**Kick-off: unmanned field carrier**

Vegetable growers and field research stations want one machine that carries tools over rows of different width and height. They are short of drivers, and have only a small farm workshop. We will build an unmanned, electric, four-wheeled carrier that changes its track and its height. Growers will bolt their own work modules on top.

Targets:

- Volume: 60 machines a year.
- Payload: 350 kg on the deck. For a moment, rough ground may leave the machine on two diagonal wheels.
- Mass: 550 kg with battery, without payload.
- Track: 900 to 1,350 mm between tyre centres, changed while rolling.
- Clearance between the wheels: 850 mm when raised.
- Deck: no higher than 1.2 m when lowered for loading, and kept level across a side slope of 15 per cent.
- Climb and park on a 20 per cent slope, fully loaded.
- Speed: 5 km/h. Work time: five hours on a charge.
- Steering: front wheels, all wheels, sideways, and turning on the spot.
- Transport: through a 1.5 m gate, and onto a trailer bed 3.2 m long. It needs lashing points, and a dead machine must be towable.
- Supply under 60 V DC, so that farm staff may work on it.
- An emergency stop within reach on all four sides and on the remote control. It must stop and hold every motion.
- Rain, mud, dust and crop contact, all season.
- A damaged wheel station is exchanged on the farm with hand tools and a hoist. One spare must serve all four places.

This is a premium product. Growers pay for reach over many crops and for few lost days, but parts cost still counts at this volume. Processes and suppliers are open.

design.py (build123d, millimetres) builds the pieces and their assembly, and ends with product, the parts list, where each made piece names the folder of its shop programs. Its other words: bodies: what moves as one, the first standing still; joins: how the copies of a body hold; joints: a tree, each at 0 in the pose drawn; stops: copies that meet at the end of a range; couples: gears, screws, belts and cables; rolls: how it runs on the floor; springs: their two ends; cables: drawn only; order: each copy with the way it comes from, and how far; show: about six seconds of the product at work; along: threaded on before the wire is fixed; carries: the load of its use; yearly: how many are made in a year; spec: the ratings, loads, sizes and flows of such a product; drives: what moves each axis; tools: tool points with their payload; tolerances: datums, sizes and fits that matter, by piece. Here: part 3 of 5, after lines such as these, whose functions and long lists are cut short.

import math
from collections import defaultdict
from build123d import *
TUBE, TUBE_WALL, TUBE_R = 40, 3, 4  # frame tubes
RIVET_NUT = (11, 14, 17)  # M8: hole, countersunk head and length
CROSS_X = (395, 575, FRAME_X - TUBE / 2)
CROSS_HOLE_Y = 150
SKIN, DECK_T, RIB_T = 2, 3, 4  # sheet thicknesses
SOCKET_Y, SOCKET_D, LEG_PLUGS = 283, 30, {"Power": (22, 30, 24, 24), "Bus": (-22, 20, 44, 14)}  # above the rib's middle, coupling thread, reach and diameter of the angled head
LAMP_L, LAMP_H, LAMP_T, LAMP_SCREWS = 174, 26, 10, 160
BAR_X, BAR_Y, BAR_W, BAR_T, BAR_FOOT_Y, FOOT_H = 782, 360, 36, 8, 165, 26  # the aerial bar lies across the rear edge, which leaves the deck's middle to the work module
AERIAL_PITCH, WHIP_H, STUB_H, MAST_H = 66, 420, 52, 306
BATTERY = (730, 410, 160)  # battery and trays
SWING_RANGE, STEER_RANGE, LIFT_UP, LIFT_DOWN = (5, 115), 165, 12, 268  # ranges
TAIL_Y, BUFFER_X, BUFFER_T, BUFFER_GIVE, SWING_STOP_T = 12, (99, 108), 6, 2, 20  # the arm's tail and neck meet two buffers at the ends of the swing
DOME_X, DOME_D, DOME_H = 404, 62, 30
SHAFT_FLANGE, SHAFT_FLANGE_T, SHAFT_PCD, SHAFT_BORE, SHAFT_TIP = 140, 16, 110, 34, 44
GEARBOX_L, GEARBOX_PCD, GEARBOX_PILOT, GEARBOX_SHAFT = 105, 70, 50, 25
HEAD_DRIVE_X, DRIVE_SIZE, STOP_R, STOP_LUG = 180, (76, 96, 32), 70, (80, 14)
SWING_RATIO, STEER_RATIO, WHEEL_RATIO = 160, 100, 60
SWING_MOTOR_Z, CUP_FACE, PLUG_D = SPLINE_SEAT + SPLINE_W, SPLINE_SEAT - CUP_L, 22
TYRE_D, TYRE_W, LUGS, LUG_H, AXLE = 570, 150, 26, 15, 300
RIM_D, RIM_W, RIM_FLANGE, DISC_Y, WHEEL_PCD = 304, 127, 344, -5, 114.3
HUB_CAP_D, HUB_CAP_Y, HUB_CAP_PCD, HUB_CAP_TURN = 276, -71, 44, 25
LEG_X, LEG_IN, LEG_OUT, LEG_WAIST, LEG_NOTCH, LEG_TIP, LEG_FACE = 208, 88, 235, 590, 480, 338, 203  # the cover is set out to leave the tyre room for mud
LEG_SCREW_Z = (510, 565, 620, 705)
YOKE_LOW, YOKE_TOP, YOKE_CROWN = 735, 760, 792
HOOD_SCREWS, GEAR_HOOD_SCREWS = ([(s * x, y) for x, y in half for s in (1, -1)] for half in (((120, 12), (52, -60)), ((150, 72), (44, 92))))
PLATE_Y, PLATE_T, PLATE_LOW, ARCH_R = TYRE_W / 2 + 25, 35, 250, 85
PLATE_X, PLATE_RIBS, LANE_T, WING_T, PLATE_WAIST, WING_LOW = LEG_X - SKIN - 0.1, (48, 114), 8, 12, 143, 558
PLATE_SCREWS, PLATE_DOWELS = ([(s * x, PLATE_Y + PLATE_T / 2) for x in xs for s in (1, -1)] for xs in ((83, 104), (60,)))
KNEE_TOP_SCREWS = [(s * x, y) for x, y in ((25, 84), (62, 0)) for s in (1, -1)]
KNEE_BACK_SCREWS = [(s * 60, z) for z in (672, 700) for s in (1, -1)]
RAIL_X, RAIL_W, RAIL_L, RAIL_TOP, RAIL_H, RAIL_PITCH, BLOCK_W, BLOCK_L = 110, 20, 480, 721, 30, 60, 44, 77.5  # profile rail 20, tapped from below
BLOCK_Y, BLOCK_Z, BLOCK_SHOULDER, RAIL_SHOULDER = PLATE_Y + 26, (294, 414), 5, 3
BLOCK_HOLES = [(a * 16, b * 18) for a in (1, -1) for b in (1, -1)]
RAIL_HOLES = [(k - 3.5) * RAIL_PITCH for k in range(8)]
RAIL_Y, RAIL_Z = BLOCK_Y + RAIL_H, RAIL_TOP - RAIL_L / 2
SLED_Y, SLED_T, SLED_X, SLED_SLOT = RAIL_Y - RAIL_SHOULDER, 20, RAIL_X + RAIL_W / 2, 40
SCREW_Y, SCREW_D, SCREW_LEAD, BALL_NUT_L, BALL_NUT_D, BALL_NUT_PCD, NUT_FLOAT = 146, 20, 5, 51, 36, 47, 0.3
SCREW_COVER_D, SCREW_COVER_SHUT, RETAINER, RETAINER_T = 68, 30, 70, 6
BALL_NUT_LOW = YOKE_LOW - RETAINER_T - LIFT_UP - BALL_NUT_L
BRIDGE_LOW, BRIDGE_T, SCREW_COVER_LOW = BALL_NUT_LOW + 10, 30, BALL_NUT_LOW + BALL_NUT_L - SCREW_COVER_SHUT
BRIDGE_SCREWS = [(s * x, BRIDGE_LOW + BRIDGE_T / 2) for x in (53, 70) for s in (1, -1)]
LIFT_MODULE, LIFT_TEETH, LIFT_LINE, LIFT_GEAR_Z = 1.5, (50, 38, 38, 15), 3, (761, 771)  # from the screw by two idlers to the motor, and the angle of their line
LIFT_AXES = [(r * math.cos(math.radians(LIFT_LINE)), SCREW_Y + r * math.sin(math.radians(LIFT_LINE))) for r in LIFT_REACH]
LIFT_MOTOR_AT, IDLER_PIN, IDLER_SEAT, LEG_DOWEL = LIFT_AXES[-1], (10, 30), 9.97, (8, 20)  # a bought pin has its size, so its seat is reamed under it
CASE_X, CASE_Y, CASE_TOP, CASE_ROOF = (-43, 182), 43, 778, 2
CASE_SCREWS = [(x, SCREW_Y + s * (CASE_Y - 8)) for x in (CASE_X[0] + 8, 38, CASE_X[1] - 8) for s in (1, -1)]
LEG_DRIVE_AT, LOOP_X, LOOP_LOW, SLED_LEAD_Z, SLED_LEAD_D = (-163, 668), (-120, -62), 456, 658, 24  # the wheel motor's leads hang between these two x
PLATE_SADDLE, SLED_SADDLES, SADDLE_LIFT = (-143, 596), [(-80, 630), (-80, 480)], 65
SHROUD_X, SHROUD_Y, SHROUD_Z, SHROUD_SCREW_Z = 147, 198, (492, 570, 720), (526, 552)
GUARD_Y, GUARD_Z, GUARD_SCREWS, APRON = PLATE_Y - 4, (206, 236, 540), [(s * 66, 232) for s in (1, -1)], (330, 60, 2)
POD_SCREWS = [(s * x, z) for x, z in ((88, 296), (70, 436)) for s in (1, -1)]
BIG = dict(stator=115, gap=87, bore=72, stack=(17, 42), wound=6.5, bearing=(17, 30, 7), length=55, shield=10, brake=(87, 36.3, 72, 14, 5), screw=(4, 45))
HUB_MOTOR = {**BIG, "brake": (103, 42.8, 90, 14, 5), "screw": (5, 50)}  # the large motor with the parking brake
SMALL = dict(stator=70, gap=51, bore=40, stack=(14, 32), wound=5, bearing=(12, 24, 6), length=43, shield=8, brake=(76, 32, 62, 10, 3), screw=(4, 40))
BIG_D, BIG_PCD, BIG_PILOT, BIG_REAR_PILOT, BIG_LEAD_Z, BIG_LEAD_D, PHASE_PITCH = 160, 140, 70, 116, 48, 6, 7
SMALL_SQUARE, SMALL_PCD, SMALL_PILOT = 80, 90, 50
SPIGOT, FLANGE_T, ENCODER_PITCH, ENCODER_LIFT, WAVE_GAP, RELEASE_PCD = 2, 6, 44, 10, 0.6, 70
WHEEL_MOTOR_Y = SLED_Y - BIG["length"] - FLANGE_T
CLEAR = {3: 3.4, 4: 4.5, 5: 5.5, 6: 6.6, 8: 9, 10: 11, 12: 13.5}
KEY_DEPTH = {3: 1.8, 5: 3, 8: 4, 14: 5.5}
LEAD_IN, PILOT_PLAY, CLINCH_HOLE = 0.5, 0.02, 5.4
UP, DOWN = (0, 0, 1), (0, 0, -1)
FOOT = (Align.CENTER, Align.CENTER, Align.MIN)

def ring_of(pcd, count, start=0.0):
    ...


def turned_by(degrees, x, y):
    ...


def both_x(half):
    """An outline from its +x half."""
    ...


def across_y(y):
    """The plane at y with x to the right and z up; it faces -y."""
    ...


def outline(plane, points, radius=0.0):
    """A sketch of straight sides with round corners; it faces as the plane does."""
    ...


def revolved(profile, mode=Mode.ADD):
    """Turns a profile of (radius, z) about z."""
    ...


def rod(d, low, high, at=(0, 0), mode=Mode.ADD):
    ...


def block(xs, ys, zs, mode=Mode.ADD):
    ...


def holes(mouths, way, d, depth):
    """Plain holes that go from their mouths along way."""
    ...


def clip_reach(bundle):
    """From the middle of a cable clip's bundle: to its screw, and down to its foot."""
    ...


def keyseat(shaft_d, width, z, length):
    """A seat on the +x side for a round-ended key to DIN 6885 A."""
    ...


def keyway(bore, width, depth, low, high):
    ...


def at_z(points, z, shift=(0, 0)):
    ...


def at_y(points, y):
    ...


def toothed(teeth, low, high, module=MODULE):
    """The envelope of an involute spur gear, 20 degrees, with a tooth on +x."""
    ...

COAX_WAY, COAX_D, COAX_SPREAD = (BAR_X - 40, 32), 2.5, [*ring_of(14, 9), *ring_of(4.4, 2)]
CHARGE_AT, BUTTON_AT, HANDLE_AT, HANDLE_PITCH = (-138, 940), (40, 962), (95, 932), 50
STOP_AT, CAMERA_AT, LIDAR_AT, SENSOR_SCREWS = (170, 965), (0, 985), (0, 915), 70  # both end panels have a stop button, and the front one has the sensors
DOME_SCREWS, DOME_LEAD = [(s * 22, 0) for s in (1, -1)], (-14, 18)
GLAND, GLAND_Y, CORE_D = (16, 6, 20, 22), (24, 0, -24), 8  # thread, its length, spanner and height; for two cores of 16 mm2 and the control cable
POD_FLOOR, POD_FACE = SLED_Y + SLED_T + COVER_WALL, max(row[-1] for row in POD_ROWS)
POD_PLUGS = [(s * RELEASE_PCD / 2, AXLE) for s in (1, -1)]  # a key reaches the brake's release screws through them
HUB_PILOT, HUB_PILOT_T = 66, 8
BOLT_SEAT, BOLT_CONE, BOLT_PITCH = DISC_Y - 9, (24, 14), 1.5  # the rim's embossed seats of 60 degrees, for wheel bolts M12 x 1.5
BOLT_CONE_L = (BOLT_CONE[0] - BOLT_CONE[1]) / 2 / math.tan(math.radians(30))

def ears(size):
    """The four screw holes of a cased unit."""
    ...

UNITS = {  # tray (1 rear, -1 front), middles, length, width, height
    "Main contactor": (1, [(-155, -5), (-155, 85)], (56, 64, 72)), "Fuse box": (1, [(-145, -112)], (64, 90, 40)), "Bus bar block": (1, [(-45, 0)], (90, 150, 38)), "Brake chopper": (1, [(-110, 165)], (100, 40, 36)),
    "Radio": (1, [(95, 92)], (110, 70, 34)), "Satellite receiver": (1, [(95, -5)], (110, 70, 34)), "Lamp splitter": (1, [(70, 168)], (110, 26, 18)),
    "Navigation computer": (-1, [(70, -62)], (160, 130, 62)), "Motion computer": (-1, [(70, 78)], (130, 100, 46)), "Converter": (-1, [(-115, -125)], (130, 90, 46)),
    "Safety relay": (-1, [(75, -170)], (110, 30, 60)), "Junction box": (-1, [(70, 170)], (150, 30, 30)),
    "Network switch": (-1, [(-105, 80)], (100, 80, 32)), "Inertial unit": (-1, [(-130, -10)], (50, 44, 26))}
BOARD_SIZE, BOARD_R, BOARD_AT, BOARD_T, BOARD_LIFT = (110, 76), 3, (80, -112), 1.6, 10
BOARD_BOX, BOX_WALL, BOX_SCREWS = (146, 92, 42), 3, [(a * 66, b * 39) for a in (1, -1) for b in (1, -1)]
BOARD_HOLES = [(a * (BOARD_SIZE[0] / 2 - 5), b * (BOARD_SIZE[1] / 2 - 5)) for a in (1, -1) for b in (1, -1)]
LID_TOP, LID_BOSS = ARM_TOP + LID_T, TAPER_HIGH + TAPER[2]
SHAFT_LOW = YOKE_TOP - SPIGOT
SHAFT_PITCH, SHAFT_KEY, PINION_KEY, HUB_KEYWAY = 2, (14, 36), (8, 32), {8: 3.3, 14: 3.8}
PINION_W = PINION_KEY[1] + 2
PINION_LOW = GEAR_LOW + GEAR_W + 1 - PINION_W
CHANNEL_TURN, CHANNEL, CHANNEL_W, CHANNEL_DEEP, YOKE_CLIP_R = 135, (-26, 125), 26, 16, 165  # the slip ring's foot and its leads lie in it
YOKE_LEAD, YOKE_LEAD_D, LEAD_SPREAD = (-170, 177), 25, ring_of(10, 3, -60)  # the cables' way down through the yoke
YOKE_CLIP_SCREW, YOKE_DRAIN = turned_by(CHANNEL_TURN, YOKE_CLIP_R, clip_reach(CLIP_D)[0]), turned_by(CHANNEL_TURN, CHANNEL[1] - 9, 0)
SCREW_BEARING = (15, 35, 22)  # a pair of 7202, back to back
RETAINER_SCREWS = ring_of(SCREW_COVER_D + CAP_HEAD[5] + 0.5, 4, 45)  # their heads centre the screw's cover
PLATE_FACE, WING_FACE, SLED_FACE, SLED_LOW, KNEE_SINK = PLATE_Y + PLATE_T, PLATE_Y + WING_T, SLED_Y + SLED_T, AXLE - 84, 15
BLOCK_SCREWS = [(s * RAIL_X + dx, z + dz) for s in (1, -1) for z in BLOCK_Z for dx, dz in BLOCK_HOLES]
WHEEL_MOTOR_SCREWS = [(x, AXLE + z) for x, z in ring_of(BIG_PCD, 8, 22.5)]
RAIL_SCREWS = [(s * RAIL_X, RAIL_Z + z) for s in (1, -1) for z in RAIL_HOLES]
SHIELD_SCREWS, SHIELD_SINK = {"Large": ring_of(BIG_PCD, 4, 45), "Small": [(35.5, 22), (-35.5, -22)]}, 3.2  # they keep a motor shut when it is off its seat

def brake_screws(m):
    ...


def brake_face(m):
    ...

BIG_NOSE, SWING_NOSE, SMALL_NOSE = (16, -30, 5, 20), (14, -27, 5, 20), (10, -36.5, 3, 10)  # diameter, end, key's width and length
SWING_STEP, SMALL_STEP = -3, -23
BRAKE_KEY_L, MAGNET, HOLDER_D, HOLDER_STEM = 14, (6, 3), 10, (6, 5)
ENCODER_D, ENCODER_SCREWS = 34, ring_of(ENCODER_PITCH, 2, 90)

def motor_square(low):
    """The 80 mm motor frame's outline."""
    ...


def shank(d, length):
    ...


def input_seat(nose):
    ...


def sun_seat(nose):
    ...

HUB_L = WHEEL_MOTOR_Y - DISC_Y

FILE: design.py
def make_hub_reducer_output():
    """The wheel's hub: 5 x M12 x 1.5 on 114.3."""
    with BuildPart() as output:
        rod(90, -HUB_L, -36)
        rod(142, -HUB_L, 18 - HUB_L)
        rod(HUB_PILOT, -HUB_L - HUB_PILOT_T, -HUB_L)
        sun_seat(BIG_NOSE)
        holes(at_z(ring_of(WHEEL_PCD, 5), -HUB_L), UP, 12, 18)
        holes(at_z(ring_of(HUB_CAP_PCD, 5), -HUB_L - HUB_PILOT_T), UP, 5, 14)
    return output.part


def make_steering_gearbox_case():
    with BuildPart() as case:
        extrude(motor_square(-20), amount=20)
        rod(SMALL_SQUARE, -GEARBOX_L, -20)
        rod(GEARBOX_PILOT - 0.03, -GEARBOX_L - 3, -20)
        rod(SMALL_PILOT, -SPIGOT - 0.5, 0, mode=Mode.SUBTRACT)
        rod(30.1, -GEARBOX_L - 3, 0, mode=Mode.SUBTRACT)
        input_seat(SMALL_NOSE)
        holes(at_z(ring_of(SMALL_PCD, 4, 45), 0), DOWN, 5, 14)
        holes(at_z(ring_of(GEARBOX_PCD, 4, 45), -GEARBOX_L), UP, 6, 14)
    return case.part


GEARBOX_TOP = LID_TOP + GEARBOX_L
PINION_FOOT = PINION_LOW - GEARBOX_TOP


def make_steering_gearbox_output():
    with BuildPart() as output:
        rod(30, PINION_FOOT + PINION_W, SMALL_NOSE[1] - 6)
        rod(GEARBOX_SHAFT - 0.02, PINION_FOOT + 0.3, -GEARBOX_L)
        sun_seat(SMALL_NOSE)
        keyseat(GEARBOX_SHAFT, PINION_KEY[0], PINION_FOOT + PINION_W / 2, PINION_KEY[1])
        holes([(0, 0, PINION_FOOT)], UP, 6, 17)
    return output.part


def make_rail():
    """Along z; its underside lies on y = 0 and it stands toward -y."""
    with BuildPart() as rail:
        extrude(outline(Plane.XY, both_x([(10, 0), (10, -5), (7.3, -7), (7.3, -11), (10, -13), (10, -16), (8.5, -17.5)])), amount=RAIL_L / 2, both=True)
        holes([(0, 0, z) for z in RAIL_HOLES], (0, -1, 0), 6, 10)
    return rail.part


def make_rail_block():
    room = both_x([(10.05, 0), (10.05, -5.1), (7.35, -7.1), (7.35, -10.9), (10.05, -12.9), (10.05, -17.55)])
    with BuildPart() as carriage:
        block((-BLOCK_W / 2, BLOCK_W / 2), (-RAIL_H, -4.6), (-25.25, 25.25))
        block((-21, 21), (1 - RAIL_H, -4.6), (-BLOCK_L / 2, BLOCK_L / 2))
        extrude(outline(Plane.XY, room), amount=BLOCK_L, both=True, mode=Mode.SUBTRACT)
        holes(at_y(BLOCK_HOLES, -RAIL_H), (0, 1, 0), 5, 6)
    return carriage.part


SCREW_STOP = BALL_NUT_LOW - LIFT_DOWN - YOKE_LOW
GEAR_KEY, GEAR_KEY_Z, GEAR_NUT_Z, GUARD_FLANGE_T = (5, 10), 28, 34, 4


def make_ball_screw():
    """z = 0 is the shoulder under the bearings; a collar at the free end stops the nut."""
    with BuildPart() as screw:
        rod(SCREW_D, SCREW_STOP, 0)
        rod(SCREW_D + 5, SCREW_STOP - 4, SCREW_STOP)
        rod(SCREW_BEARING[0], 0, GEAR_NUT_Z + 6)
        keyseat(SCREW_BEARING[0], GEAR_KEY[0], GEAR_KEY_Z, GEAR_KEY[1])
    return screw.part


def nut_flange(low, high):
    rod(58, low, high)
    block((-30, 30), (-22, 22), (low, high), Mode.INTERSECT)
    holes(at_z(ring_of(BALL_NUT_PCD, 4, 45), low), UP, CLEAR[6], high - low)


def make_ball_nut():
    with BuildPart() as nut:
        nut_flange(0, 10)
        rod(BALL_NUT_D, 0, BALL_NUT_L)
        rod(SCREW_D + 0.1, 0, BALL_NUT_L, mode=Mode.SUBTRACT)
    return nut.part


def make_screw_guard_tube():
    """It hangs under the nut and takes in the screw's free end; z = 0 is the nut's underside."""
    low = AXLE + BIG_D / 2 + 2 - BALL_NUT_LOW
    with BuildPart() as tube:
        nut_flange(-GUARD_FLANGE_T, 0)
        rod(30, low, 0)
        rod(27, low, 0, mode=Mode.SUBTRACT)
    return tube.part


SCREW_COVER_L = YOKE_LOW - RETAINER_T - SCREW_COVER_LOW


def make_screw_cover():
    low, top = BALL_NUT_D / 2 + 0.5, SCREW_COVER_D / 2
    with BuildPart() as cover:
        revolved([(low, 0), (low + 1.5, 0), (top, SCREW_COVER_L - SCREW_COVER_SHUT), (top, SCREW_COVER_L), (top - 1.5, SCREW_COVER_L), (low, SCREW_COVER_SHUT)])
    return cover.part


def lift_gear(teeth, hub, low, high, bore, key=0):
    with BuildPart() as gear:
        add(toothed(teeth, *LIFT_GEAR_Z, LIFT_MODULE))
        rod(hub, low, high)
        rod(bore, low, high, mode=Mode.SUBTRACT)
        if key:
            keyway(bore, key, key - KEY_DEPTH[key] + 0.3, low, high)
    return gear.part


def make_screw_gear():
    with BuildPart() as gear:
        add(lift_gear(LIFT_TEETH[0], 21.2, YOKE_LOW + SCREW_BEARING[2], LIFT_GEAR_Z[1], SCREW_BEARING[0] + 0.02, GEAR_KEY[0]))
        rod(32, YOKE_LOW + GEAR_NUT_Z, LIFT_GEAR_Z[1], mode=Mode.SUBTRACT)
    return gear.part


def make_lift_idler():
    """It runs on its pin between the yoke and the gear case's roof."""
    return lift_gear(LIFT_TEETH[1], 18, YOKE_TOP + 0.1, CASE_TOP - CASE_ROOF - 0.2, IDLER_PIN[0] + 0.04)


LIFT_PINION_TOP = YOKE_LOW - SMALL_NOSE[1] + 0.5


def make_lift_pinion():
    return lift_gear(LIFT_TEETH[-1], 18, YOKE_LOW - SMALL_STEP, LIFT_PINION_TOP, SMALL_NOSE[0], SMALL_NOSE[2])


def cased(size, sockets, fins=False):
    """A unit on a plate with four ears; its keyed sockets stand on top."""
    length, width, high = size
    with BuildPart() as unit:
        extrude(outline(Plane.XY, both_x([(length / 2, -width / 2 - 11), (length / 2, width / 2 + 11)]), 4), amount=3)
        extrude(outline(Plane.XY, both_x([(length / 2, -width / 2), (length / 2, width / 2)]), 4), amount=high)
        if fins:
            with Locations((0, 0, high - 6)):
                with GridLocations(0, 9, 1, int(width / 9) - 1):
                    Box(length / 2 - 20, 5, 6, align=FOOT, mode=Mode.SUBTRACT)
        for x, y, d in sockets:
            rod(d, high, high + SOCKET_H, (x, y))
        holes(at_z(ears(size), 0), UP, CLEAR[4], 3)
    return unit.part


SOCKET_H = 6
SOCKETS = {  # x, y and diameter
    "Main contactor": [(-16, 0, 20), (16, 0, 20), (0, 22, 8)], "Fuse box": [(-14, -30, 20), (-14, 30, 20), *[(18, y, 12) for y in (30, 10, -10, -30)]],
    "Bus bar block": [(x, y, 20) for x in (-28, 0, 28) for y in (-56, -19, 19, 56)], "Brake chopper": [(-36, 0, 16), (36, 0, 16)], "Converter": [(-50, 0, 14), *[(50, y, 10) for y in (-32, -16, 0, 16, 32)]],
    "Safety relay": [(x, 0, 10) for x in range(-40, 41, 16)], "Junction box": [(x, 0, 12) for x in range(-63, 64, 14)],
    "Radio": [(-42, y, 10) for y in (-18, 18)] + [(44, y, 7) for y in range(-27, 28, 9)] + [(28, y, 7) for y in (-18, 0, 18)] + [(-42, 0, 10)], "Satellite receiver": [(-42, -18, 10), (42, -18, 8), (42, 18, 8)],
    "Navigation computer": [(x, y, 10) for x in (-62, 62) for y in (-40, 0, 40)], "Motion computer": [(x, y, 10) for x in (-50, 50) for y in (-34, -11, 11, 34)],
    "Network switch": [(x, y, 10) for x in (-36, 36) for y in (-24, 0, 24)], "Inertial unit": [(0, 0, 10)], "Lamp splitter": [(x, 0, 8) for x in range(-44, 45, 11)]}


def make_unit(name):
    return cased(UNITS[name][2], SOCKETS[name], fins="computer" in name or name == "Converter")


BOARD_PLUGS = {"supply": (-34, 30), "stop": (-11, 30), "coil 1": (12, 30), "precharge": (34, 30), "bus": (-34, -30), "lamps": (-11, -30), "coil 2": (12, -30)}


def make_board_box():
    length, width, high = BOARD_BOX
    with BuildPart() as box:
        add(cased(BOARD_BOX, []))
        block((BOX_WALL - length / 2, length / 2 - BOX_WALL), (BOX_WALL - width / 2, width / 2 - BOX_WALL), (BOX_WALL, high), Mode.SUBTRACT)
        for spots, d, top, size, deep in ((BOX_SCREWS, 11, high, 4, 12), (BOARD_HOLES, 7, BOARD_LIFT, 3, 8)):
            for spot in spots:
                rod(d, 0, top, spot)
            holes(at_z(spots, top), DOWN, size, deep)
    return box.part


def make_board_box_lid():
    """A cable entry stands over each plug."""
    length, width, _ = BOARD_BOX
    with BuildPart() as lid:
        extrude(outline(Plane.XY, both_x([(length / 2, -width / 2), (length / 2, width / 2)]), 4), amount=BOX_WALL)
        holes(at_z(BOX_SCREWS, 0), UP, CLEAR[4], BOX_WALL)
        holes(at_z(BOARD_PLUGS.values(), 0), UP, 10, BOX_WALL)
    return lid.part


DRIVE_PORT_X, DRIVE_PORT_Y = (-24, 0, 24), (-36, -12, 12, 36)


def make_servo_drive():
    return cased(DRIVE_SIZE, [(x, y, 21) for x in DRIVE_PORT_X for y in DRIVE_PORT_Y])


BATTERY_STUDS = (-140, 150, -70, 90, 45)  # plus, minus, charge, data, switch
BATTERY_SLINGS = [(a * 320, b * 160) for a in (1, -1) for b in (1, -1)]  # M8 for lifting eyes


def make_battery():
    length, width, high = BATTERY
    lug = TUBE - 5
    with BuildPart() as battery:
        extrude(outline(Plane.XY, both_x([(length / 2, -width / 2), (length / 2, width / 2)]), 8), amount=high)
        block((-CROSS_X[0] - 16, CROSS_X[0] + 16), (-190, 190), (lug, lug + 6))
        holes([(a * CROSS_X[0], b * CROSS_HOLE_Y, lug) for a in (1, -1) for b in (1, -1)], UP, CLEAR[6], 6)
        holes(at_z(BATTERY_SLINGS, high), DOWN, 8, 16)
        for y in BATTERY_STUDS:
            with Locations(Plane((length / 2, y, high - 24), z_dir=(1, 0, 0)).location):
                Cylinder(11, 10, align=FOOT)
    return battery.part


def make_lamp():
    with BuildPart() as lamp:
        extrude(outline(Plane.XY, both_x([(LAMP_L / 2, -LAMP_H / 2), (LAMP_L / 2, LAMP_H / 2)]), 3), amount=LAMP_T)
        holes(at_z(ring_of(LAMP_SCREWS, 2), 0), UP, CLEAR[4], LAMP_T)
    return lamp.part


def make_dome_lamp():
    with BuildPart() as dome:
        with BuildSketch(Plane.XZ):
            with BuildLine():
                Polyline((0, DOME_H), (0, 0), (DOME_D / 2, 0), (DOME_D / 2, 6))
                ThreePointArc((DOME_D / 2, 6), (0.32 * DOME_D, 0.78 * DOME_H), (0, DOME_H))
            make_face()
        revolve(axis=Axis.Z)
        holes(at_z(DOME_SCREWS, 0), UP, 4, 9)
    return dome.part


def aerial(profile):
    """It screws into a tapped hole by an M8 stud."""
    with BuildPart() as part:
        revolved([(0, -BAR_T - 2), (4, -BAR_T - 2), (4, 0), *profile, (0, profile[-1][1])])
    return part.part


def make_whip_aerial():
    return aerial([(7, 0), (7, 70), (4.5, 80), (4, WHIP_H - 14), (5, WHIP_H - 12), (5, WHIP_H)])


def make_stub_aerial():
    return aerial([(8, 0), (8, STUB_H - 3), (6, STUB_H)])

def make_mast_aerial():
    return aerial([(11, 0), (11, 40), (8, 46), (8, MAST_H - 84), (12, MAST_H - 80), (12, MAST_H - 2), (10, MAST_H)])


def make_satellite_aerial():
    return aerial([(10, 0), (10, 36), (20, 42), (44, 50), (45, 56), (36, 64), (16, 70)])


def make_rod_aerial():
    return aerial([(7, 0), (7, 16), (4, 18), (4, 215)])


def make_puck_aerial():
    with BuildPart() as puck:
        revolved([(0, 0), (23, 0), (22, 4), (16, 6), (0, 6)])
    return puck.part


def panel_part(thread, behind, profile):
    """What stands in a round hole of a panel: its face is z = 0."""
    with BuildPart() as part:
        revolved([(0, -behind), (thread / 2, -behind), (thread / 2, 0), *profile, (0, profile[-1][1])])
    return part.part


def make_nut(thread, across, high):
    with BuildPart() as nut:
        with BuildSketch():
            RegularPolygon(across / 2, 6, major_radius=False)
        extrude(amount=high)
        rod(thread, 0, high, mode=Mode.SUBTRACT)
    return nut.part


def make_clinch_nut():
    with BuildPart() as nut:
        revolved([(2, -0.9), (CLINCH_HOLE / 2, -0.9), (CLINCH_HOLE / 2, 0), (3.95, 0), (3.95, 2), (2, 2)])
    return nut.part


def make_insert_nut():
    with BuildPart() as nut:
        add(make_nut(6, 10, 5.2))
        revolved([(0, 0), (5, 0), (5.8, 0.62), (5.8, 4.58), (5, 5.2), (0, 5.2)], Mode.INTERSECT)
        revolved([(3, 5.2), (4.7, 5.2), (4.7, 6.3), (4, 7), (3, 7)])
    return nut.part


def make_stop_button():
    return panel_part(22, 42, [(15, 0), (15, 10), (11, 12), (11, 20), (20, 22), (20, 29), (12, 34)])


def make_power_button():
    return panel_part(19, 30, [(11, 0), (10, 2), (7.5, 2), (7.5, 3)])


def make_charge_socket():
    with BuildPart() as socket:
        add(panel_part(36, 30, [(27, 0), (27, 8), (23, 12)]))
        block((-27, 27), (19, 28), (0, 11))  # the lid's hinge
    return socket.part


def make_leg_socket(kind):
    r, flange = LEG_PLUGS[kind][1] / 2, SOCKET_D / 2 + 3
    return panel_part(SOCKET_D, 18, [(flange, 0), (flange, 3), (r, 3), (r, 12)])


PLUG_TAIL = 20


def make_plug(kind):
    """Right-angled; it screws onto its leg socket, and its cable leaves toward +x."""
    _, thread_d, reach, d = LEG_PLUGS[kind]
    with BuildPart() as plug:
        rod(thread_d + 5, 4, 15)
        rod(d, 14, reach + d / 2 + 1)
        rod(thread_d, 4, 12, mode=Mode.SUBTRACT)
        with Locations(Plane((0, 0, reach), z_dir=(1, 0, 0)).location):
            Cylinder(d / 2 - 0.5, PLUG_TAIL, align=FOOT)
    return plug.part


def make_grab_handle():
    with BuildPart() as handle:
        half = HANDLE_PITCH / 2
        extrude(outline(Plane.YZ, [(-half - 5, 0), (5 - half, 0), (5 - half, 12), (half - 5, 12), (half - 5, 0), (half + 5, 0), (half + 5, 19), (-half - 5, 19)], 2), amount=5, both=True)
        holes(at_z(ring_of(HANDLE_PITCH, 2, 90), 0), UP, 4, 10)
    return handle.part


def make_sensor(width, high, deep):
    with BuildPart() as sensor:
        extrude(outline(Plane.XY, both_x([(width / 2, -high / 2), (width / 2, high / 2)]), 8), amount=deep)
        extrude(outline(Plane.XY.offset(deep), both_x([(width / 2 - 5, 5 - high / 2), (width / 2 - 5, high / 2 - 5)]), 4), amount=-1, mode=Mode.SUBTRACT)
        holes(at_z(ring_of(SENSOR_SCREWS, 2), 0), UP, 4, 10)
    return sensor.part


def make_lashing_ring():
    """Its body swivels on the bolt, and its ring folds; it hangs toward -x."""
    with BuildPart() as eye:
        rod(12, -18, 0)
        rod(26, 0, 26)
        with Locations((0, 0, 26)):
            add(make_nut(6, 19, 7))
        with Locations((-27, 0, 14)):
            Torus(24, 5)
    return eye.part


def make_wheel_bolt():
    """z = 0 is the wide end of its cone."""
    wide, narrow, length = BOLT_CONE[0] / 2, BOLT_CONE[1] / 2, 25
    with BuildPart() as bolt:
        with BuildSketch():
            RegularPolygon(17 / 2, 6, major_radius=False)
        extrude(amount=16)
        revolved([*shank(12, length), (6, -BOLT_CONE_L), (narrow, -BOLT_CONE_L), (wide, 0), (wide, 2), (0, 2)])
    return bolt.part


def make_pad(size):
    with BuildPart() as pad:
        Box(*size)
    return pad.part


BUFFER = (BUFFER_X[1] - BUFFER_X[0], BUFFER_T, SWING_STOP_T)


def make_hole_plug():
    r = PLUG_D / 2
    with BuildPart() as plug:
        revolved([(0, -5), (r - 0.5, -5), (r, -4), (r, 0), (r + 2, 0), (r + 1.5, 1.2), (0, 1.5)])
    return plug.part


def make_rivet_nut():
    hole, head, length = RIVET_NUT
    with BuildPart() as nut:
        revolved([(4, -length), (hole / 2, -length), (hole / 2, (hole - head) / 2), (head / 2, 0), (4.5, 0), (4.5, -8), (4, -8)])
    return nut.part


def make_cable_clip(bundle):
    """Its screw stands at the origin, and the cables run along y on the +x side."""
    reach, high = clip_reach(bundle)
    with BuildPart() as clip:
        block((-6, reach), (-6, 6), (0, SADDLE_FOOT))
        with Locations(Plane((reach, 0, high), z_dir=(0, 1, 0)).location):
            Cylinder(high - 0.1, 14.4)
            Cylinder(bundle / 2, 14.4, mode=Mode.SUBTRACT)
        holes([(0, 0, 0)], UP, 5.3, SADDLE_FOOT)
    return clip.part


SADDLE_FOOT, SADDLE_WAY = 1.6, (7, 34, 6)  # the opening: from and to, and its height


def make_cable_saddle():
    """A flat clip for leads that lie side by side; it stands as the round one does."""
    near, far, high = SADDLE_WAY
    with BuildPart() as saddle:
        block((-6, far), (-6, 6), (0, SADDLE_FOOT))
        extrude(outline(across_y(6), [(x, z) for x, z in ((near - 1.5, 0), (far + 1.5, 0), (far + 1.5, high + 3), (near - 1.5, high + 3))], 1.5), amount=12)
        block((near, far), (-6, 6), (SADDLE_FOOT, SADDLE_FOOT + high), Mode.SUBTRACT)
        holes([(0, 0, 0)], UP, 5.3, SADDLE_FOOT)
    return saddle.part


def make_gland():
    (d, behind, across, high), bore = GLAND, CORE_D
    with BuildPart() as gland:
        add(make_nut(bore, across, 0.24 * high))
        revolved([(bore / 2, -behind), (d / 2, -behind), (d / 2, 0.4 * high), (across / 2 - 0.2, 0.4 * high), (across / 2 - 0.2, 0.8 * high), (0.36 * across, high), (bore / 2, high)])
    return gland.part


def make_deck_seal():
    with BuildPart() as seal:
        add(make_grommet(25, 20, DECK_T))
        rod(21, -DECK_T - 2, 2)
        holes(at_z(COAX_SPREAD, 2), DOWN, COAX_D, DECK_T + 4)
    return seal.part


def make_yoke_grommet():
    with BuildPart() as grommet:
        rod(YOKE_LEAD_D, 0, 8)
        rod(YOKE_LEAD_D + 4, -2, 0)
        holes(at_z(LEAD_SPREAD, -2), UP, CORE_D, 10)
    return grommet.part


def make_grommet(hole, bore, grip):
    r, way = hole / 2, bore / 2
    with BuildPart() as grommet:
        revolved([(way, -grip - 2), (r - 0.5, -grip - 2), (r + 0.8, -grip), (r, -grip), (r, 0), (r + 2.5, 0), (r + 2.5, 2), (way, 2)])
    return grommet.part


# ---------------------------------------------------------------- where each copy stands, and how it gets there

STAND = Pos(0, 0, TYRE_D / 2 - AXLE) * Rot(0, 0, -90)  # on the floor, with the rear toward -y
IN, OUT, FORE, AFT = (0, -1, 0), (0, 1, 0), (-1, 0, 0), (1, 0, 0)
SIGNS = [(1, 1), (-1, 1), (-1, -1), (1, -1)]
PLACES, BODIES = defaultdict(list), defaultdict(list, frame=[])
JOINS, JOINTS, COUPLES, STOPS, SPRINGS, DRIVES, CABLES, WHEELS, SCREWS, BUFFERS = [], [], [], [], [], [], [], [], {}, {}
SCREW_NORMS = {"Cap": "ISO4762", "Button": "ISO7380"}


def spot(frame, point):
    return [round(v, 3) for v in (frame * Pos(*point)).position]


def heading(frame, way):
    return [round(v, 5) for v in (frame * Pos(*way)).position - frame.position]


def facing(origin, z_dir, x_dir=None):
    return Plane(origin, x_dir=x_dir, z_dir=z_dir).location


def mirrored_to(a, b, z):
    """Turns a piece that is symmetric about its z = 0 from the +x +y quarter to another."""
    return Pos(0, 0, z) * Rot(180 * (b < 0), 180 * (a < 0), 0)


class Bench:
    """A sub-assembly. Places and ways are given in its frame; each call notes the copies and their step of the order."""

    def __init__(self, name, frame, body):
        self.name, self.frame, self.body, self.steps = name, frame, body, []

    def copy(self, piece, place, body=None):
        PLACES[piece].append(self.frame * place)
        BODIES[body or self.body].append(name := f"{piece}-{len(PLACES[piece])}")
        return name

    def put(self, copies, way=UP, travel=80, **more):
        move = {"path": [heading(self.frame, leg) for leg in way]} if isinstance(way, list) else {"from": heading(self.frame, way), "travel": travel}
        self.steps.append({"put": list(copies), **(more or (move if self.steps else {}))})
        return copies

    def fit(self, piece, place=Pos(), way=UP, travel=80, body=None, **joins):
        name, = self.put([self.copy(piece, place, body)], way, travel)
        JOINS.extend([name, other, kind] for kind, others in joins.items() for other in ([others] if isinstance(others, str) else others))
        return name

    def unit(self, parts, place=Pos(), way=UP, travel=80):
        """The parts of one bought unit, as (piece, body)."""
        return self.put([self.copy(piece, place, body) for piece, body in parts], way, travel)

    def screws(self, kind, d, length, seats, way, body=None):
        """way: from the seat toward the head."""
        piece = f"{kind} screw M{d}x{length}"
        SCREWS[piece] = (kind, d, length)
        return self.put([self.copy(piece, facing(seat, way), body) for seat in seats], way, length + 2)

    def clinch(self, sheet, seats, way):
        """Presses a nut into each of these holes from the side way."""
        JOINS.extend([nut, sheet, "press"] for nut in self.put([self.copy("Clinch nut", facing(seat, way)) for seat in seats], way, 6))

    def take(self, other, way=UP, travel=80):
        self.steps.append({"group": other.name, "steps": other.steps})
        self.put([f"@{other.name}"], way, travel)

    def aside(self, name, place=Pos(), body=None):
        return Bench(f"{self.name} {name}", self.frame * place, body or self.body)


def hinge(name, on, frame, axis=None, **more):
    JOINTS.append({"name": name, "type": "hinge", "on": on, "moves": name, "at": spot(frame, (0, 0, 0)), "axis": axis or heading(frame, UP), **more})


def cable(d, finish, *runs):
    """runs: (body, frame, corner, corner, ...). Each corner is rounded to a little over three diameters."""
    corners = [(body, Vector(spot(frame, p))) for body, frame, *points in runs for p in points]
    legs = [b[1] - a[1] for a, b in zip(corners, corners[1:])]
    through = [(*corners[0], legs[0].normalized())]
    backs = [0, *[3.3 * d * math.tan(math.radians(a.get_angle(b)) / 2) + 1 for a, b in zip(legs, legs[1:])], 0]
    for k in range(1, len(corners) - 1):
        back = backs[k] * min(1, *(legs[j].length / (backs[j] + backs[j + 1]) for j in (k - 1, k)))
        through += [(corners[k][0], corners[k][1] + leg.normalized() * s * back, leg.normalized()) for s, leg in ((-1, legs[k - 1]), (1, legs[k]))]
    through.append((*corners[-1], legs[-1].normalized()))
    through = [p for p, q in zip(through, [*through[1:], None]) if q is None or (p[1] - q[1]).length > 0.5]
    CABLES.append({"d": d, "finish": finish, "through": [[body, [round(v, 2) for v in p], [round(v, 4) for v in way]] for body, p, way in through]})


def phases(across, *runs):
    """A large motor's three cores of 6 mm2, side by side; across: the way of their row at the start."""
    corners = [(body, Vector(spot(frame, p))) for body, frame, *points in runs for p in points]
    ways = [(b[1] - a[1]).normalized() for a, b in zip(corners, corners[1:])]
    row = Vector(heading(runs[0][1], across))
    shifts = [row]
    for a, b in zip(ways, ways[1:]):
        shifts.append(row - a * (row.dot(a + b) / a.dot(a + b)))
        row = shifts[-1] - b * shifts[-1].dot(b)
    for k in (-1, 0, 1):
        cable(5.5, PHASE, *[(body, Location(), tuple(p + shift * k * PHASE_PITCH)) for (body, p), shift in zip(corners, [*shifts, row])])


PLUS, POWER, PHASE, DATA = "red rubber", "black rubber", "orange rubber", "black plastic"
LEG_FEED = (PLUS, POWER, DATA)  # two cores of 16 mm2, and the control cable


MOTORS = {"Swing": ("Large", BIG, SWING_NOSE), "Wheel": ("Large", HUB_MOTOR, BIG_NOSE), "Small": ("Small", SMALL, SMALL_NOSE)}


def encoder_socket(m):
    return brake_face(m) + m["brake"][1] + ENCODER_LIFT + 5


def build_motor(parent, name, kind, place, fixed, turning):
    """A frameless kit with its housing, bearings, brake and encoder. Gives the bench, the stator and the rotor."""
    size, m, nose = MOTORS[kind]
    bench, face, (_, high, _, bore, key), back = parent.aside(name, place, fixed), brake_face(m), m["brake"], m["length"] - SPIGOT
    rings = [(f"{size} motor bearing outer ring", fixed), (f"{size} motor bearing inner ring", turning)]
    housing = bench.fit(f"{size} motor housing")
    front = bench.unit(rings, Pos(0, 0, SPIGOT), UP, 60)
    stator_copy = bench.fit(f"{size} stator", glue=housing)
    spindle = bench.aside("spindle", body=turning)
    shaft = spindle.fit(f"{kind} motor shaft")
    rotor_copy = spindle.fit(f"{size} rotor", glue=shaft)
    holder = spindle.fit("Magnet holder", Pos(0, 0, face + high - 1), UP, 10, glue=shaft)
    spindle.fit("Encoder magnet", Pos(0, 0, face + high - 1 + ENCODER_LIFT - MAGNET[1]), UP, 10, glue=holder)
    rear = spindle.unit(rings, Pos(0, 0, back), UP, 60)
    bench.take(spindle, UP, 110)
    bench.fit(f"{size} wave washer", Pos(0, 0, back + m["bearing"][2] - 0.2), UP, 60)
    bench.fit(f"{kind} motor shield", travel=70)
    bench.screws("Cap", 3, 10, at_z(SHIELD_SCREWS[size], m["length"] + FLANGE_T - SHIELD_SINK), UP)
    JOINS.extend([[front[0], housing, "press"], [front[1], shaft, "press"], [rear[1], shaft, "press"]])
    bench.fit(f"Key {key}x{BRAKE_KEY_L}", Pos(bore / 2 - KEY_DEPTH[key], 0, face + 1 + BRAKE_KEY_L / 2), AFT, 60, turning, press=shaft)
    brake, _ = bench.unit([(f"{kind} brake", fixed), (f"{kind} brake disc", turning)], Pos(0, 0, face), UP, 60)
    bench.screws("Cap", *m["screw"], at_z(brake_screws(m), face + high), UP)
    if kind != "Swing":
        bench.fit(f"{kind} brake cover ring", Pos(0, 0, face), UP, 60, press=brake)
    bench.fit("Encoder spacer", Pos(0, 0, face + high), UP, 20)
    bench.fit("Motor encoder", Pos(0, 0, face + high + ENCODER_LIFT), UP, 20)
    bench.screws("Cap", 3, 16, at_z(ENCODER_SCREWS, face + high + ENCODER_LIFT + 2), UP)
    bench.fit(f"Key {nose[2]}x{nose[3]}", Pos(nose[0] / 2 - KEY_DEPTH[nose[2]], 0, nose[1] + 2 + nose[3] / 2), AFT, 20, turning, press=shaft)
    hinge(turning, fixed, bench.frame)
    cable(2, DATA, (fixed, bench.frame, (20, -16, face + high), (20, -16, encoder_socket(m)), (20, -5, encoder_socket(m))))  # the coil's leads join the encoder's plug
    return bench, [stator_copy, rotor_copy]


def fit_clip(bench, piece, seat, way, toward, body=None):
    """A cable clip and its screw; toward: from the screw to the cables."""
    bench.fit(piece, facing(seat, way, toward), way, 30, body)
    bench.screws("Button", 5, 10, [tuple(Vector(seat) + Vector(way) * SADDLE_FOOT)], way, body)


def drive(joint, by, motor_torque, gain, top, speed):
    """gain: the gearing times its efficiency; top: what the gearing bears, rated and peak."""
    DRIVES.append({"joint": joint, "by": by, "rated": min(round(motor_torque[0] * gain), top[0]), "peak": min(round(motor_torque[1] * gain), top[1]), "speed": speed, "brake": True})


BIG_TORQUE, SMALL_TORQUE = (4.3, 12), (1.25, 3.5)
HUB_AT = facing((0, WHEEL_MOTOR_Y, AXLE), OUT, UP)
WHEEL_MOTOR_AT = HUB_AT * Rot(0, 0, -45)  # its leads pass beside the ball screw


def lift_gear_turns():
    """How the lift's gears stand in mesh, from the screw's to the motor's, whose keyway looks outboard."""
    turns = [90]
    for teeth, mate in zip(LIFT_TEETH[-2::-1], LIFT_TEETH[::-1]):
        turns.insert(0, (LIFT_LINE - (180 - mate * (LIFT_LINE + 180 - turns[0])) / teeth) % (360 / teeth))
    return [Pos(*axis) * Rot(0, 0, turn) for axis, turn in zip(LIFT_AXES, turns)]


LIFT_GEARS_AT = lift_gear_turns()


def build_sled(leg, tag):
    """The sled with hub reducer, wheel motor, ball screw and rails. Gives the bench and the copies that the leg meets."""
    lift, wheel, screw = f"{tag} lift", f"{tag} wheel", f"{tag} lift screw"
    bench = leg.aside("sled", body=lift)
    bench.fit("Sled")
    motor, by = build_motor(bench, "motor", "Wheel", WHEEL_MOTOR_AT, lift, f"{tag} wheel rotor")
    bench.take(motor, IN, 60)
    _, hub, sun = bench.put([bench.copy("Hub reducer case", HUB_AT), bench.copy("Hub reducer output", HUB_AT, wheel), bench.copy("Hub reducer input", WHEEL_MOTOR_AT, f"{tag} wheel rotor")], IN, 50)
    bench.screws("Cap", 8, 90, at_y(WHEEL_MOTOR_SCREWS, SLED_FACE - 9), OUT)
    spindle, at_nut = bench.aside("screw"), Pos(0, SCREW_Y, BALL_NUT_LOW)
    ball_screw, nut, _ = spindle.put([spindle.copy("Ball screw", LIFT_GEARS_AT[0] * Pos(0, 0, YOKE_LOW), screw), spindle.copy("Ball nut", at_nut), spindle.copy("Screw guard tube", at_nut)])
    spindle.fit("Nut bridge", travel=120)
    spindle.screws("Cap", 6, 25, at_z(ring_of(BALL_NUT_PCD, 4, 45), BALL_NUT_LOW - GUARD_FLANGE_T, (0, SCREW_Y)), DOWN)
    cover = spindle.fit("Screw cover", Pos(0, SCREW_Y, SCREW_COVER_LOW), UP, 100)
    SPRINGS.append({"copy": cover, "from": [lift, spot(leg.frame, (0, SCREW_Y, SCREW_COVER_LOW))], "to": [leg.body, spot(leg.frame, (0, SCREW_Y, SCREW_COVER_LOW + SCREW_COVER_L))]})
    bench.take(spindle, IN, 100)
    bench.screws("Cap", 8, 25, at_y(BRIDGE_SCREWS, SLED_FACE - 9), OUT)
    for x in (RAIL_X, -RAIL_X):
        bench.put([bench.copy("Rail", Pos(x, RAIL_Y, RAIL_Z)), *[bench.copy("Rail block", Pos(x, RAIL_Y, z), leg.body) for z in BLOCK_Z]], IN, 50)
    bench.screws("Cap", 6, 20, at_y(RAIL_SCREWS, SLED_FACE - 6.5), OUT)
    for (x, z), y, way in zip(SLED_SADDLES, (SLED_FACE, SLED_Y), (OUT, IN)):
        fit_clip(bench, "Cable saddle", (x, y, z), way, AFT)
    bench.put([bench.copy("Long standoff", facing(p, IN)) for p in at_y(GUARD_SCREWS, SLED_Y)], IN, 20)
    hinge(wheel, lift, bench.frame * Pos(0, 0, AXLE), heading(STAND, OUT))
    COUPLES.append({"follows": f"{tag} wheel rotor", "drive": wheel, "ratio": WHEEL_RATIO * round(Vector(heading(bench.frame, OUT)).dot(Vector(heading(STAND, OUT)))), "between": [sun, hub], "unit": True})
    drive(wheel, by, BIG_TORQUE, 0.94 * WHEEL_RATIO, (320, 600), 340)
    return bench, ball_screw, nut


def build_leg(frame, tag):
    """Yoke, plate, lift and steering shaft. Gives the bench and the shaft."""
    steer, lift, screw, rotor_body = f"{tag} steer", f"{tag} lift", f"{tag} lift screw", f"{tag} lift rotor"
    leg, at_screw = Bench(f"{tag} leg", frame, steer), (0, SCREW_Y)
    JOINTS.append({"name": lift, "type": "slide", "on": steer, "moves": lift, "at": spot(frame, (0, SLED_Y, BLOCK_Z[1])), "axis": [0, 0, -1], "range": [-LIFT_UP, LIFT_DOWN]})
    yoke = leg.fit("Yoke")
    outer, _ = leg.unit([("Screw bearing outer ring", steer), ("Screw bearing inner ring", screw)], Pos(*at_screw, YOKE_LOW), DOWN, 40)
    retainer = leg.fit("Bearing retainer", Pos(*at_screw, YOKE_LOW - RETAINER_T), DOWN, 20)
    leg.screws("Cap", 5, 16, at_z(RETAINER_SCREWS, YOKE_LOW - RETAINER_T, at_screw), DOWN)
    for axis in LIFT_AXES[1:3]:
        leg.fit("Idler pin", Pos(*axis, YOKE_TOP - IDLER_PIN[1] / 2), UP, 20, press=yoke)
    motor, by = build_motor(leg, "motor", "Small", facing((*LIFT_MOTOR_AT, YOKE_LOW), DOWN, OUT), steer, rotor_body)
    leg.take(motor, DOWN, 60)
    leg.screws("Cap", 5, 60, at_z(ring_of(SMALL_PCD, 4, 45), YOKE_LOW - brake_face(SMALL), LIFT_MOTOR_AT), DOWN)
    leg.fit("Yoke grommet", Pos(*YOKE_LEAD, YOKE_LOW), DOWN, 12, press=yoke)
    plate = leg.aside("plate")
    plate_copy = plate.fit("Leg plate")
    for p in PLATE_DOWELS:
        plate.fit("Leg dowel", Pos(*p, YOKE_LOW - 11), UP, 20, press=plate_copy)
    leg.take(plate, DOWN, 130)
    leg.screws("Cap", 10, 35, at_z(PLATE_SCREWS, YOKE_TOP - 11), UP)
    leg.fit("Knee", way=IN, travel=160)
    leg.screws("Cap", 10, 40, at_y(KNEE_BACK_SCREWS, PLATE_FACE - KNEE_SINK), OUT)
    leg.screws("Cap", 10, 30, at_z(KNEE_TOP_SCREWS, YOKE_TOP - 13), UP)
    sled, ball_screw, nut = build_sled(leg, tag)
    leg.take(sled, DOWN, 540)
    leg.screws("Cap", 5, 20, at_y(BLOCK_SCREWS, BLOCK_Y - 15), IN)
    leg.fit("Servo drive", facing((LEG_DRIVE_AT[0], WING_FACE, LEG_DRIVE_AT[1]), OUT, AFT), OUT, 100)
    leg.screws("Cap", 4, 12, [(LEG_DRIVE_AT[0] + x, WING_FACE + 3, LEG_DRIVE_AT[1] + z) for x, z in ears(DRIVE_SIZE)], OUT)
    leg.fit("Saddle standoff", facing(at_y([PLATE_SADDLE], WING_FACE)[0], OUT), OUT, 20)
    fit_clip(leg, "Cable saddle", at_y([PLATE_SADDLE], WING_FACE + SADDLE_LIFT)[0], OUT, AFT)

    at_key, train = LIFT_GEARS_AT[0], (screw, f"{tag} lift idler 1", f"{tag} lift idler 2", rotor_body)
    leg.fit("Key 5x10", at_key * Pos(SCREW_BEARING[0] / 2 - KEY_DEPTH[GEAR_KEY[0]], 0, YOKE_LOW + GEAR_KEY_Z), [heading(at_key, (4, 0, 0)), (0, 0, 40)], body=screw, press=ball_screw)
    gears = [leg.fit(piece, place, UP, 40, body) for piece, place, body in zip(("Screw gear", "Lift idler", "Lift idler", "Lift pinion"), LIFT_GEARS_AT, train)]
    leg.fit("Gear nut", Pos(*at_screw, YOKE_LOW + GEAR_NUT_Z), UP, 20, screw)
    leg.fit("Gear washer", Pos(*LIFT_MOTOR_AT, LIFT_PINION_TOP), UP, 10, rotor_body)
    leg.screws("Button", 4, 10, [(*LIFT_MOTOR_AT, LIFT_PINION_TOP + 1)], UP, rotor_body)
    leg.fit("Gear case", travel=30)
    leg.screws("Cap", 4, 25, at_z(CASE_SCREWS, CASE_TOP), UP)

    shaft = leg.fit("Steering shaft", Rot(0, 0, 90), UP, 30)
    leg.screws("Cap", 10, 35, at_z(ring_of(SHAFT_PCD, 8, 22.5), SHAFT_LOW + SHAFT_FLANGE_T), UP)
    fit_clip(leg, "Cable clip", (*YOKE_CLIP_SCREW, YOKE_TOP), UP, (*turned_by(CHANNEL_TURN, 0, -1), 0))
    leg.put([leg.copy("Hood standoff", Pos(*p, YOKE_TOP)) for p in HOOD_SCREWS + GEAR_HOOD_SCREWS], UP, 20)
    leg.fit("Yoke hood", travel=200)
    leg.screws("Button", 4, 8, at_z(HOOD_SCREWS, YOKE_CROWN), UP)
    leg.fit("Gear hood", way=OUT, travel=240)
    leg.screws("Button", 4, 8, at_z(GEAR_HOOD_SCREWS, YOKE_CROWN), UP)
    flank = lambda s, x, z: (s * x, SLED_Y + SLED_T / 2, z)
    for s in (1, -1):
        leg.put([leg.copy("Shroud standoff", facing(flank(s, SLED_X, z), (s, 0, 0)), lift) for z in SHROUD_SCREW_Z], (s, 0, 0), 20)
    leg.fit("Shroud", way=OUT, body=lift)
    pod = leg.fit("Drive pod", way=OUT, travel=110, body=lift)
    leg.screws("Cap", 5, 12, at_y(POD_SCREWS, POD_FLOOR), OUT, lift)
    for p in at_y(POD_PLUGS, POD_FACE):
        leg.fit("Hole plug", facing(p, OUT), OUT, 10, lift, press=pod)
    leg.fit("Splash guard", way=IN, travel=200, body=lift)
    leg.screws("Button", 5, 10, at_y(GUARD_SCREWS, GUARD_Y), IN, lift)
    for s in (1, -1):
        leg.screws("Button", 5, 10, [flank(s, x, z) for x, z in zip((SHROUD_X + SKIN, SHROUD_X), SHROUD_SCREW_Z)], (s, 0, 0), lift)
    skirt = leg.aside("skirt")
    skirt_copy = skirt.fit("Leg skirt")
    skirt.fit("Apron", facing((0, LEG_FACE - SKIN - APRON[2] / 2, LEG_NOTCH - 8), IN, AFT), IN, 20, glue=skirt_copy)
    leg.take(skirt, OUT, 140)
    leg.fit("Leg shield", way=OUT, travel=150)
    for s in (1, -1):
        leg.screws("Button", 5, 10, [(s * LEG_X, PLATE_Y + WING_T / 2, z) for z in LEG_SCREW_Z], (s, 0, 0))
    JOINS.append([outer, yoke, "press"])
    COUPLES.append({"follows": screw, "drive": lift, "ratio": 360 / SCREW_LEAD, "between": [ball_screw, nut], "unit": True})
    for k, sense in enumerate((-1, -1, 1)):  # the motor hangs head down
        hinge(train[k], steer, frame * Pos(*LIFT_AXES[k], YOKE_TOP))
        COUPLES.append({"follows": train[k + 1], "drive": train[k], "ratio": sense * LIFT_TEETH[k] / LIFT_TEETH[k + 1], "between": [gears[k + 1], gears[k]]})
    STOPS.extend([{"joint": lift, "at": -LIFT_UP, "between": [nut, retainer]}, {"joint": lift, "at": LIFT_DOWN, "between": [nut, ball_screw]}])
    drive(lift, by, SMALL_TORQUE, 0.85 * LIFT_TEETH[0] / LIFT_TEETH[-1] * 2000 * math.pi / SCREW_LEAD, (15200, 15200), 60)
    return leg, shaft
